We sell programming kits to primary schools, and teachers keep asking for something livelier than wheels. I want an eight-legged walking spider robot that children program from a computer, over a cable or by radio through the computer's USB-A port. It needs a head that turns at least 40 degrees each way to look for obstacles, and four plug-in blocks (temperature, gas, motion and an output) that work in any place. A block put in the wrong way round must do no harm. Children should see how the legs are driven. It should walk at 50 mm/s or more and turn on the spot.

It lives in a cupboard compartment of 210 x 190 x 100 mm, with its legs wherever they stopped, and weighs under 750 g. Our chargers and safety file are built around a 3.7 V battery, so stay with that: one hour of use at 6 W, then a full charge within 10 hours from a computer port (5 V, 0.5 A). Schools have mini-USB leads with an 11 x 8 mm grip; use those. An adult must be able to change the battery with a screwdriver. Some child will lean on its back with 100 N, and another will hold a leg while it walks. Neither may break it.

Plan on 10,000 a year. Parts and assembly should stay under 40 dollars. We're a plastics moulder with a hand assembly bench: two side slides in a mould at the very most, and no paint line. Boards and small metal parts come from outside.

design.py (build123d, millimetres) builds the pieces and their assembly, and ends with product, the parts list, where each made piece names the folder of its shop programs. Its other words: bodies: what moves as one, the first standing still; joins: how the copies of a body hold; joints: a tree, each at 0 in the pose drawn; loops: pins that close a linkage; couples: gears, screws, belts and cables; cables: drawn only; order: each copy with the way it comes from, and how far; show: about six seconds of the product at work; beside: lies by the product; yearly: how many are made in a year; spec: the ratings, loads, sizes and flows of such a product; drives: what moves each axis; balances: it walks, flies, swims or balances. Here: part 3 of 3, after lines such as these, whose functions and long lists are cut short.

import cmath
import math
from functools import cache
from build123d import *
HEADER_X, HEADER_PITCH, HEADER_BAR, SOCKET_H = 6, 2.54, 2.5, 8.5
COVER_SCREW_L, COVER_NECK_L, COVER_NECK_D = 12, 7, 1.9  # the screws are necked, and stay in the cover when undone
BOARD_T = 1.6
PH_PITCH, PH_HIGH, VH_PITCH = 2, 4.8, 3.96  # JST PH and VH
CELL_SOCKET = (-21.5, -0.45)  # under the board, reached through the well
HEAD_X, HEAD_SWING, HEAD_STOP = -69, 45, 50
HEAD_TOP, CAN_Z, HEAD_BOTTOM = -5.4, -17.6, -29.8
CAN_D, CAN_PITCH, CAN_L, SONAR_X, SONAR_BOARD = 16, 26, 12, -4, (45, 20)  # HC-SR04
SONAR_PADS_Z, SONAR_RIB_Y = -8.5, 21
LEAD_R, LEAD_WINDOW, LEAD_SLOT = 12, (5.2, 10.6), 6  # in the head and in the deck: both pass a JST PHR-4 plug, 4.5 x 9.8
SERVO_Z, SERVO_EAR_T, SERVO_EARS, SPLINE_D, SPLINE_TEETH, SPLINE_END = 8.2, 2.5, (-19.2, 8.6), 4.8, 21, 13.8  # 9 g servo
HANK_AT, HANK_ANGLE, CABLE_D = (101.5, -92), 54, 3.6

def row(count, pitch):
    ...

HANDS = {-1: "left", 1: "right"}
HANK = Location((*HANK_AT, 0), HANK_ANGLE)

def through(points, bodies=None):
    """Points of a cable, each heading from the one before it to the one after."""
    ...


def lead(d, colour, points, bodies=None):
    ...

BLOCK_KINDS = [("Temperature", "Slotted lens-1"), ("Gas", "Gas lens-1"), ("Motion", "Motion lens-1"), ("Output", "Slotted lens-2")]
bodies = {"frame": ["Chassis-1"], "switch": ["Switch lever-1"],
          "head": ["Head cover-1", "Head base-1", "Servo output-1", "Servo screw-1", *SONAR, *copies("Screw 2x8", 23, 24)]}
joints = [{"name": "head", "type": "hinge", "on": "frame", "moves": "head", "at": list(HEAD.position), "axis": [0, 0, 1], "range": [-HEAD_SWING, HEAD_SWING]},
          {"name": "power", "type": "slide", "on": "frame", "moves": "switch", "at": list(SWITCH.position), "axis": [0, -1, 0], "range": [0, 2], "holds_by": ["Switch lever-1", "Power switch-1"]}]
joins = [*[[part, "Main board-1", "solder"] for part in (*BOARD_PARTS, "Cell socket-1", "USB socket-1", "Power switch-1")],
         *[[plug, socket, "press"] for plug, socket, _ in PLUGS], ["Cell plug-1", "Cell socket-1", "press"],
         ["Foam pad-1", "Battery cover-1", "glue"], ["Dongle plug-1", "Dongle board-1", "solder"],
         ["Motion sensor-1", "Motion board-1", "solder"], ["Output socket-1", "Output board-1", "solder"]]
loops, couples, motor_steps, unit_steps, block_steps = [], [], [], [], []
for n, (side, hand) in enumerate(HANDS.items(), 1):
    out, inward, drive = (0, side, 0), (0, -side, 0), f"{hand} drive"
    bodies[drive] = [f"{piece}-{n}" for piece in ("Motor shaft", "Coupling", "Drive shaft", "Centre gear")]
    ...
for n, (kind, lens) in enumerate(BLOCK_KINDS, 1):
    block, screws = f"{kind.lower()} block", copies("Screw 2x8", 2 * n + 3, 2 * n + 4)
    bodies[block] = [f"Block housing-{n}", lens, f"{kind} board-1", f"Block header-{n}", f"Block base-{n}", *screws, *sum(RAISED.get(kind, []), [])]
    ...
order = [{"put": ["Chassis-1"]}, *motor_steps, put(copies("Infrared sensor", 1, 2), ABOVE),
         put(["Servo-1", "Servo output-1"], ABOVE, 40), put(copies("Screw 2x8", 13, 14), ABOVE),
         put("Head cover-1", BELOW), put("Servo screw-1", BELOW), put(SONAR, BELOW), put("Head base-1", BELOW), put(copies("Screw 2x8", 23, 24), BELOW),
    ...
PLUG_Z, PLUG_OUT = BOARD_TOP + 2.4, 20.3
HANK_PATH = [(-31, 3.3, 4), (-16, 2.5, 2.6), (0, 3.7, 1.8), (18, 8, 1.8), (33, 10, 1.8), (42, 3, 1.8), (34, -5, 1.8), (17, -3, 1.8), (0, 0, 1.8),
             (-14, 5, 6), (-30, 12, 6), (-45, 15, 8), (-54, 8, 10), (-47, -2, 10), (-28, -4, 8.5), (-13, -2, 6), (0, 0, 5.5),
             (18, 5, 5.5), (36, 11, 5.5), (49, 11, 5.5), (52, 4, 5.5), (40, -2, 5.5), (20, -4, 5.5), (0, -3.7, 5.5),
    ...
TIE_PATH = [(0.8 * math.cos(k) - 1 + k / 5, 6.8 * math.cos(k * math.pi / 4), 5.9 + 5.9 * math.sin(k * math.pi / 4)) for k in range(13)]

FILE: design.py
cables = [*[lead(1.2, "red", [(55, s * PLUG_OUT, PLUG_Z), (55, s * 22.8, 9.6), (55, s * 23.6, 5.5), (53.5, s * 21.2, 1.6), (50.5, s * 20.7, 0.2), (48.3, s * 20.7, 0)]) for s in HANDS],
          *[lead(1.2, "black", [(57, s * PLUG_OUT, PLUG_Z), (56.8, s * 24, 10), (55.8, s * 32, 6), (53.5, s * 37.4, 2), (50.5, s * 38.1, 0.3), (48.3, s * 38.1, 0)]) for s in HANDS],
          *[lead(1.8, "grey", [(-34, s * PLUG_OUT, PLUG_Z), (-35, s * 23.5, 10), (-42, s * 26, 8), (-56, s * 24, 2.5), (-64, s * 22, 0.3), (-69.4, s * 22.9, 0), (-73, s * 25.1, 0)]) for s in HANDS],
          *[lead(1, colour, [(HEAD_X - 1.1 * k, -6.1, 20.1), (-68.5 - 1.1 * k, -10, 19.6), (-66.5 - 1.1 * k, -13, 16), (-63.5 - 1.1 * k, -11.5 + 0.4 * k, 11.5),
                             (-60 - 0.6 * k, -6.5 + 1.6 * k, PLUG_Z), (-55.8, -5.5 + PH_PITCH * k, PLUG_Z)]) for k, colour in ((1, "brown"), (0, "red"), (-1, "orange"))],
          *[lead(0.9, colour, [(-55.8, 4.6 + PH_PITCH * k, PLUG_Z), (-58.8, 4.6 + 1.9 * k, 9.6), (-60.6, 4.2 + 1.6 * k, 6.4), (-59.6, 3 + 1.3 * k, 2.8), (-57.4, 1.2 + 1.1 * k, -0.6),
                               (HEAD_X + LEAD_R, 1.1 * k, -6.4), (-56.2, 1.1 * k, -12), (-55.6, 1.2 * k, -18), (-58.5, 1.6 * k, -24), (-65, 2.3 * k, CAN_Z + SONAR_PADS_Z),
                               (HEAD_X + SONAR_X + BOARD_T, HEADER_PITCH * k, CAN_Z + SONAR_PADS_Z)], dict.fromkeys(range(5, 11), "head"))  # the loop in the head pays out as it turns
            for k, colour in zip(row(4, 1), ("black", "white", "yellow", "red"))],  # ground, echo, trigger, 5 V
          *[lead(d, colour, [(CELL_SOCKET[0] + k * VH_PITCH, CELL_SOCKET[1] - 1, -10.1), (CELL_SOCKET[0] + k * VH_PITCH + 0.6, y / 4 - 0.8, -13.4), (-15.5 + 1.6 * k, 0.8 * y, z + 0.2), (-8, y, z),
                             (15, y, z), (42, y, z), (53, 0.84 * y, z + 1.1)])
            for k, d, y, z, colour in ((1, 1.6, -6.9, -16.5, "red"), (0, 1.6, 6.9, -16.5, "black"), (-1, 1, 7.3, -15, "white"))],  # long enough to lift the cell out
          {"d": CABLE_D, "finish": "#c4c2be plastic", "through": through([(HANK * Location(p)).position for p in HANK_PATH])},
          {"d": 1.6, "finish": "white plastic", "through": through([(HANK * Location((x, y, max(z, 0.8)))).position for x, y, z in TIE_PATH])}]

YELLOW, BLOCK_YELLOW, GREY, LEG_GREY, BLACK, MILKY = (f"{colour} plastic" for colour in ("#fac400", "#fcd914", "#4c525c", "#5c677a", "#161618", "#d6c8c0"))
GEAR_MOTOR = "TT gear motor 1:120, 4.5 V, 100 rpm free, 0.066 N m at 87 rpm and 0.5 A, stall 0.265 N m and 1.25 A"
MICRO_SERVO = "hobby servo micro 9 g, plastic gears, 0.15 N m"
SLIDE_SWITCH = "slide switch SPDT, 8.6 x 4.4, 2 mm travel, lever 6, right angle"
SONAR_UNIT = "ultrasonic sensor HC-SR04, 5 V, ordered with a four-core lead soldered in place of its pin header"
MOTION_SENSOR = "passive infrared sensor AM312, TO-5 can, 3.3 V"
DONGLE_PLUG = "USB plug, USB-A, board mount, 4 tails, 2 through-hole shell tabs, 1.5 A"
MINI_END, A_END = "USB cable 0.8 m, moulded mini-B plug", "USB cable 0.8 m, moulded USB-A plug"


def made(name, material, finish):
    return {name: {"folder": name.lower().replace(" ", "_"), "material": material, "finish": finish}}


def bought(name, what, material, finish, grams, **more):
    return {name: {"bought": what, "material": material, "finish": finish, "grams": grams, **more}}


def forming(d, pitch, start, end):
    """A screw's thread, which cuts its own way."""
    return [{"male": True, "d": d, "pitch": -pitch, "from": [0, 0, -start], "to": [0, 0, -end]}]


product = {
    "name": "Coding robot",
    "yearly": 10000,
    "pieces": {
        **made("Shell", "ABS", YELLOW), **made("Chassis", "ABS", GREY), **made("Battery cover", "ABS", GREY), **made("Motor clamp", "PA6-GF30", BLACK),
        **made("Head cover", "ABS", GREY), **made("Head base", "ABS", GREY),
        **made("Block housing", "ABS", BLOCK_YELLOW), **made("Block base", "ABS", BLOCK_YELLOW),
        **made("Slotted lens", "PC", MILKY), **made("Gas lens", "PC", MILKY), **made("Motion lens", "PC", MILKY),
        **made("Gear cover", "PC", "clear plastic"),
        **made("Inner frame", "PA6-GF30", BLACK), **made("Outer frame", "PA6-GF30", BLACK), **made("Leg A", "ABS", LEG_GREY), **made("Leg B", "ABS", LEG_GREY),
        **made("Centre gear", "PA6", BLACK), **made("Rod", "PA6-GF30", BLACK), **made("Crank gear", "acetal (POM)", BLACK), **made("Inner crank", "acetal (POM)", BLACK),
        **made("Upper rocker", "acetal (POM)", BLACK), **made("Lower rocker", "acetal (POM)", BLACK), **made("Cap", "acetal (POM)", BLACK),
        **made("Coupling", "acetal (POM)", BLACK), **made("Drive shaft", "stainless steel 303", "stainless steel"),
        **made("Main board", "FR4", "green"), **made("Dongle board", "FR4", "black"),
        **{name: entry for kind, _ in BLOCK_KINDS for name, entry in made(f"{kind} board", "FR4", "green").items()},
        **bought("Gearbox", GEAR_MOTOR, "abs", "yellow plastic", 13), **bought("Motor", GEAR_MOTOR, "zinc steel", "zinc steel", 18), **bought("Motor shaft", GEAR_MOTOR, "nylon", "white plastic", 0.8),
        **bought("Servo", MICRO_SERVO, "pa6", "blue plastic", 8.3),
        **bought("Servo output", MICRO_SERVO, "brass", "brass", 0.7, threads=[{"male": False, "d": 2, "pitch": 0.4, "from": [0, 0, SPLINE_END], "to": [0, 0, SPLINE_END - 4]}]),
        **bought("Sonar board", SONAR_UNIT, "FR4", "blue", 4.5), **bought("Sonar can", SONAR_UNIT, "aluminium", "aluminium", 2), **bought("Sonar mesh", SONAR_UNIT, "steel mesh", "black", 0.05),
        **bought("Infrared sensor", "infrared reflex sensor, emitter and receiver in a 4.6 mm barrel, 5 V, with resistors and lead", "epoxy", "black plastic", 0.8),
        **bought("Cell", "lithium-ion cell 18650, 3.7 V, 2.6 Ah, 10 A, with PTC fuse, 8 A protection board, 10k thermistor and three leads", "steel can in a sleeve", "blue plastic", 50),
        **bought("Foam pad", "self-adhesive foam pad 50 x 10 x 2.5", "foam", "black foam", 0.1),
        **bought("Block socket", "four-way socket strip, 2.54 pitch, 8.5 high, 3 A", "pbt, with bronze contacts", "black plastic", 0.17),
        **bought("Block header", "four-pin plug strip, 2.54 pitch, 2.5 bar, 6 long pins, 3 A", "brass pins in pbt", "black plastic", 0.24),
        **bought("Output socket", "three-way raised socket strip, 2.54 pitch, 13.6 high, 3 A", "pbt, with bronze contacts", "black plastic", 0.3),
        **bought("Motion sensor", MOTION_SENSOR, "steel can", "nickel", 0.9), **bought("Sensor window", MOTION_SENSOR, "silicon", "black", 0.01),
        **bought("Sensor spacer", "spacer for a TO-5 can, three holes, 11 high", "nylon", "white plastic", 0.5),
        **bought("Motor socket", "JST PH socket S2B-PH-K, 2 A", "pa6, with brass pins", "white plastic", 0.2),
        **bought("Three-pole socket", "JST PH socket S3B-PH-K, 2 A", "pa6, with brass pins", "white plastic", 0.25),
        **bought("Sonar socket", "JST PH socket S4B-PH-K, 2 A", "pa6, with brass pins", "white plastic", 0.3),
        **bought("Cell socket", "JST VH header B3P-VH, 10 A", "pa6, with brass pins", "white plastic", 0.95),
        **bought("Cell plug", "JST VH plug VHR-3N, 10 A, crimped on the cell's leads", "pa6", "white plastic", 1.3),
        **bought("Two-pole plug", "JST PH plug PHR-2, crimped on its leads", "pa6", "white plastic", 0.15),
        **bought("Three-pole plug", "JST PH plug PHR-3, crimped on its lead", "pa6", "white plastic", 0.2),
        **bought("Sonar plug", "JST PH plug PHR-4, crimped on its lead", "pa6", "white plastic", 0.25),
        **bought("USB socket", "USB mini-B socket, board mount", "brass", "nickel", 0.8),
        **bought("Power switch", SLIDE_SWITCH, "zinc steel", "zinc steel", 0.37), **bought("Switch lever", SLIDE_SWITCH, "pom", "black plastic", 0.05),
        **bought("Dongle plug", DONGLE_PLUG, "steel", "nickel", 1.9), **bought("Dongle tongue", DONGLE_PLUG, "pbt", "white plastic", 0.3),
        **bought("Mini-B grip", MINI_END, "pvc", "#c4c2be plastic", 3), **bought("Mini-B shell", MINI_END, "steel", "nickel", 0.35),
        **bought("USB-A grip", A_END, "pvc", "#c4c2be plastic", 5.5), **bought("USB-A shell", A_END, "steel", "nickel", 1.3),
        **bought("Pivot screw", "washer-head thread-forming screw 2 x 5, head 5.4, cross recess", "steel", "blackened steel", 0.24, threads=forming(2, 0.9, 0, 5)),
        **bought("Rocker screw", "washer-head thread-forming screw 2 x 5, head 6.5, cross recess", "steel", "blackened steel", 0.27, threads=forming(2, 0.9, 0, 5)),
        **bought("Flush screw", "countersunk thread-forming screw 2 x 8, cross recess", "steel", "blackened steel", 0.19, threads=forming(2, 0.9, 0.9, 8)),
        **bought("Cover screw", "captive countersunk thread-forming screw 2.6 x 12, necked, cross recess", "steel", "blackened steel", 0.39,
                 threads=forming(2.6, 1.1, COVER_NECK_L, COVER_SCREW_L)),
        "Servo screw": {"bought": "ISO7045 M2x5"},
        **{f"Screw {size}": {"bought": f"TAPPING {size}", "finish": "blackened steel"} for size in ("2x8", "2.6x8", "2.6x10")},
    },
    "bodies": bodies, "joins": joins, "joints": joints, "loops": loops, "couples": couples, "cables": cables, "order": order,
    # Walking asks 0.02 N m of a side, friction included; a turn makes two steps of 23 mm, which is 67 mm/s at 87 rpm.
    "drives": [*[{"joint": f"{hand} drive", "by": [f"Gearbox-{n}", f"Motor shaft-{n}"], "rated": 0.066, "peak": 0.265, "speed": 520} for n, hand in enumerate(HANDS.values(), 1)],
               {"joint": "head", "by": ["Servo-1", "Servo output-1"], "rated": 0.05, "peak": 0.15, "speed": 500}],
    "balances": True,  # it walks; it also stands without power, on four feet at least
    "beside": ["Dongle board-1", "Dongle plug-1", "Dongle tongue-1", "Mini-B grip-1", "Mini-B shell-1", "USB-A grip-1", "USB-A shell-1"],
    "show": [{"move": {"power": 2}, "seconds": 0.3}, {"move": {"head": HEAD_SWING}, "seconds": 0.5}, {"move": {"head": -HEAD_SWING}, "seconds": 0.7},
             {"move": {"head": 0, "left drive": 810, "right drive": 810}, "seconds": 2.7, "steady": True},
             {"move": {"head": 30, "left drive": 270, "right drive": 1350}, "seconds": 1.8, "steady": True},
             {"move": {"head": 0, "left drive": 720, "right drive": 1800}, "seconds": 1.5, "steady": True}],
    "spec": {"grams": 660, "volts": 3.7, "watts": 6, "run_hours": 1,
             "loads": [{"on": "Shell-1", "newtons": 100, "way": [0, 0, -1]}, {"joint": "left drive", "newton_metres": 0.265}]},  # a hand on its back; a stalled motor
}
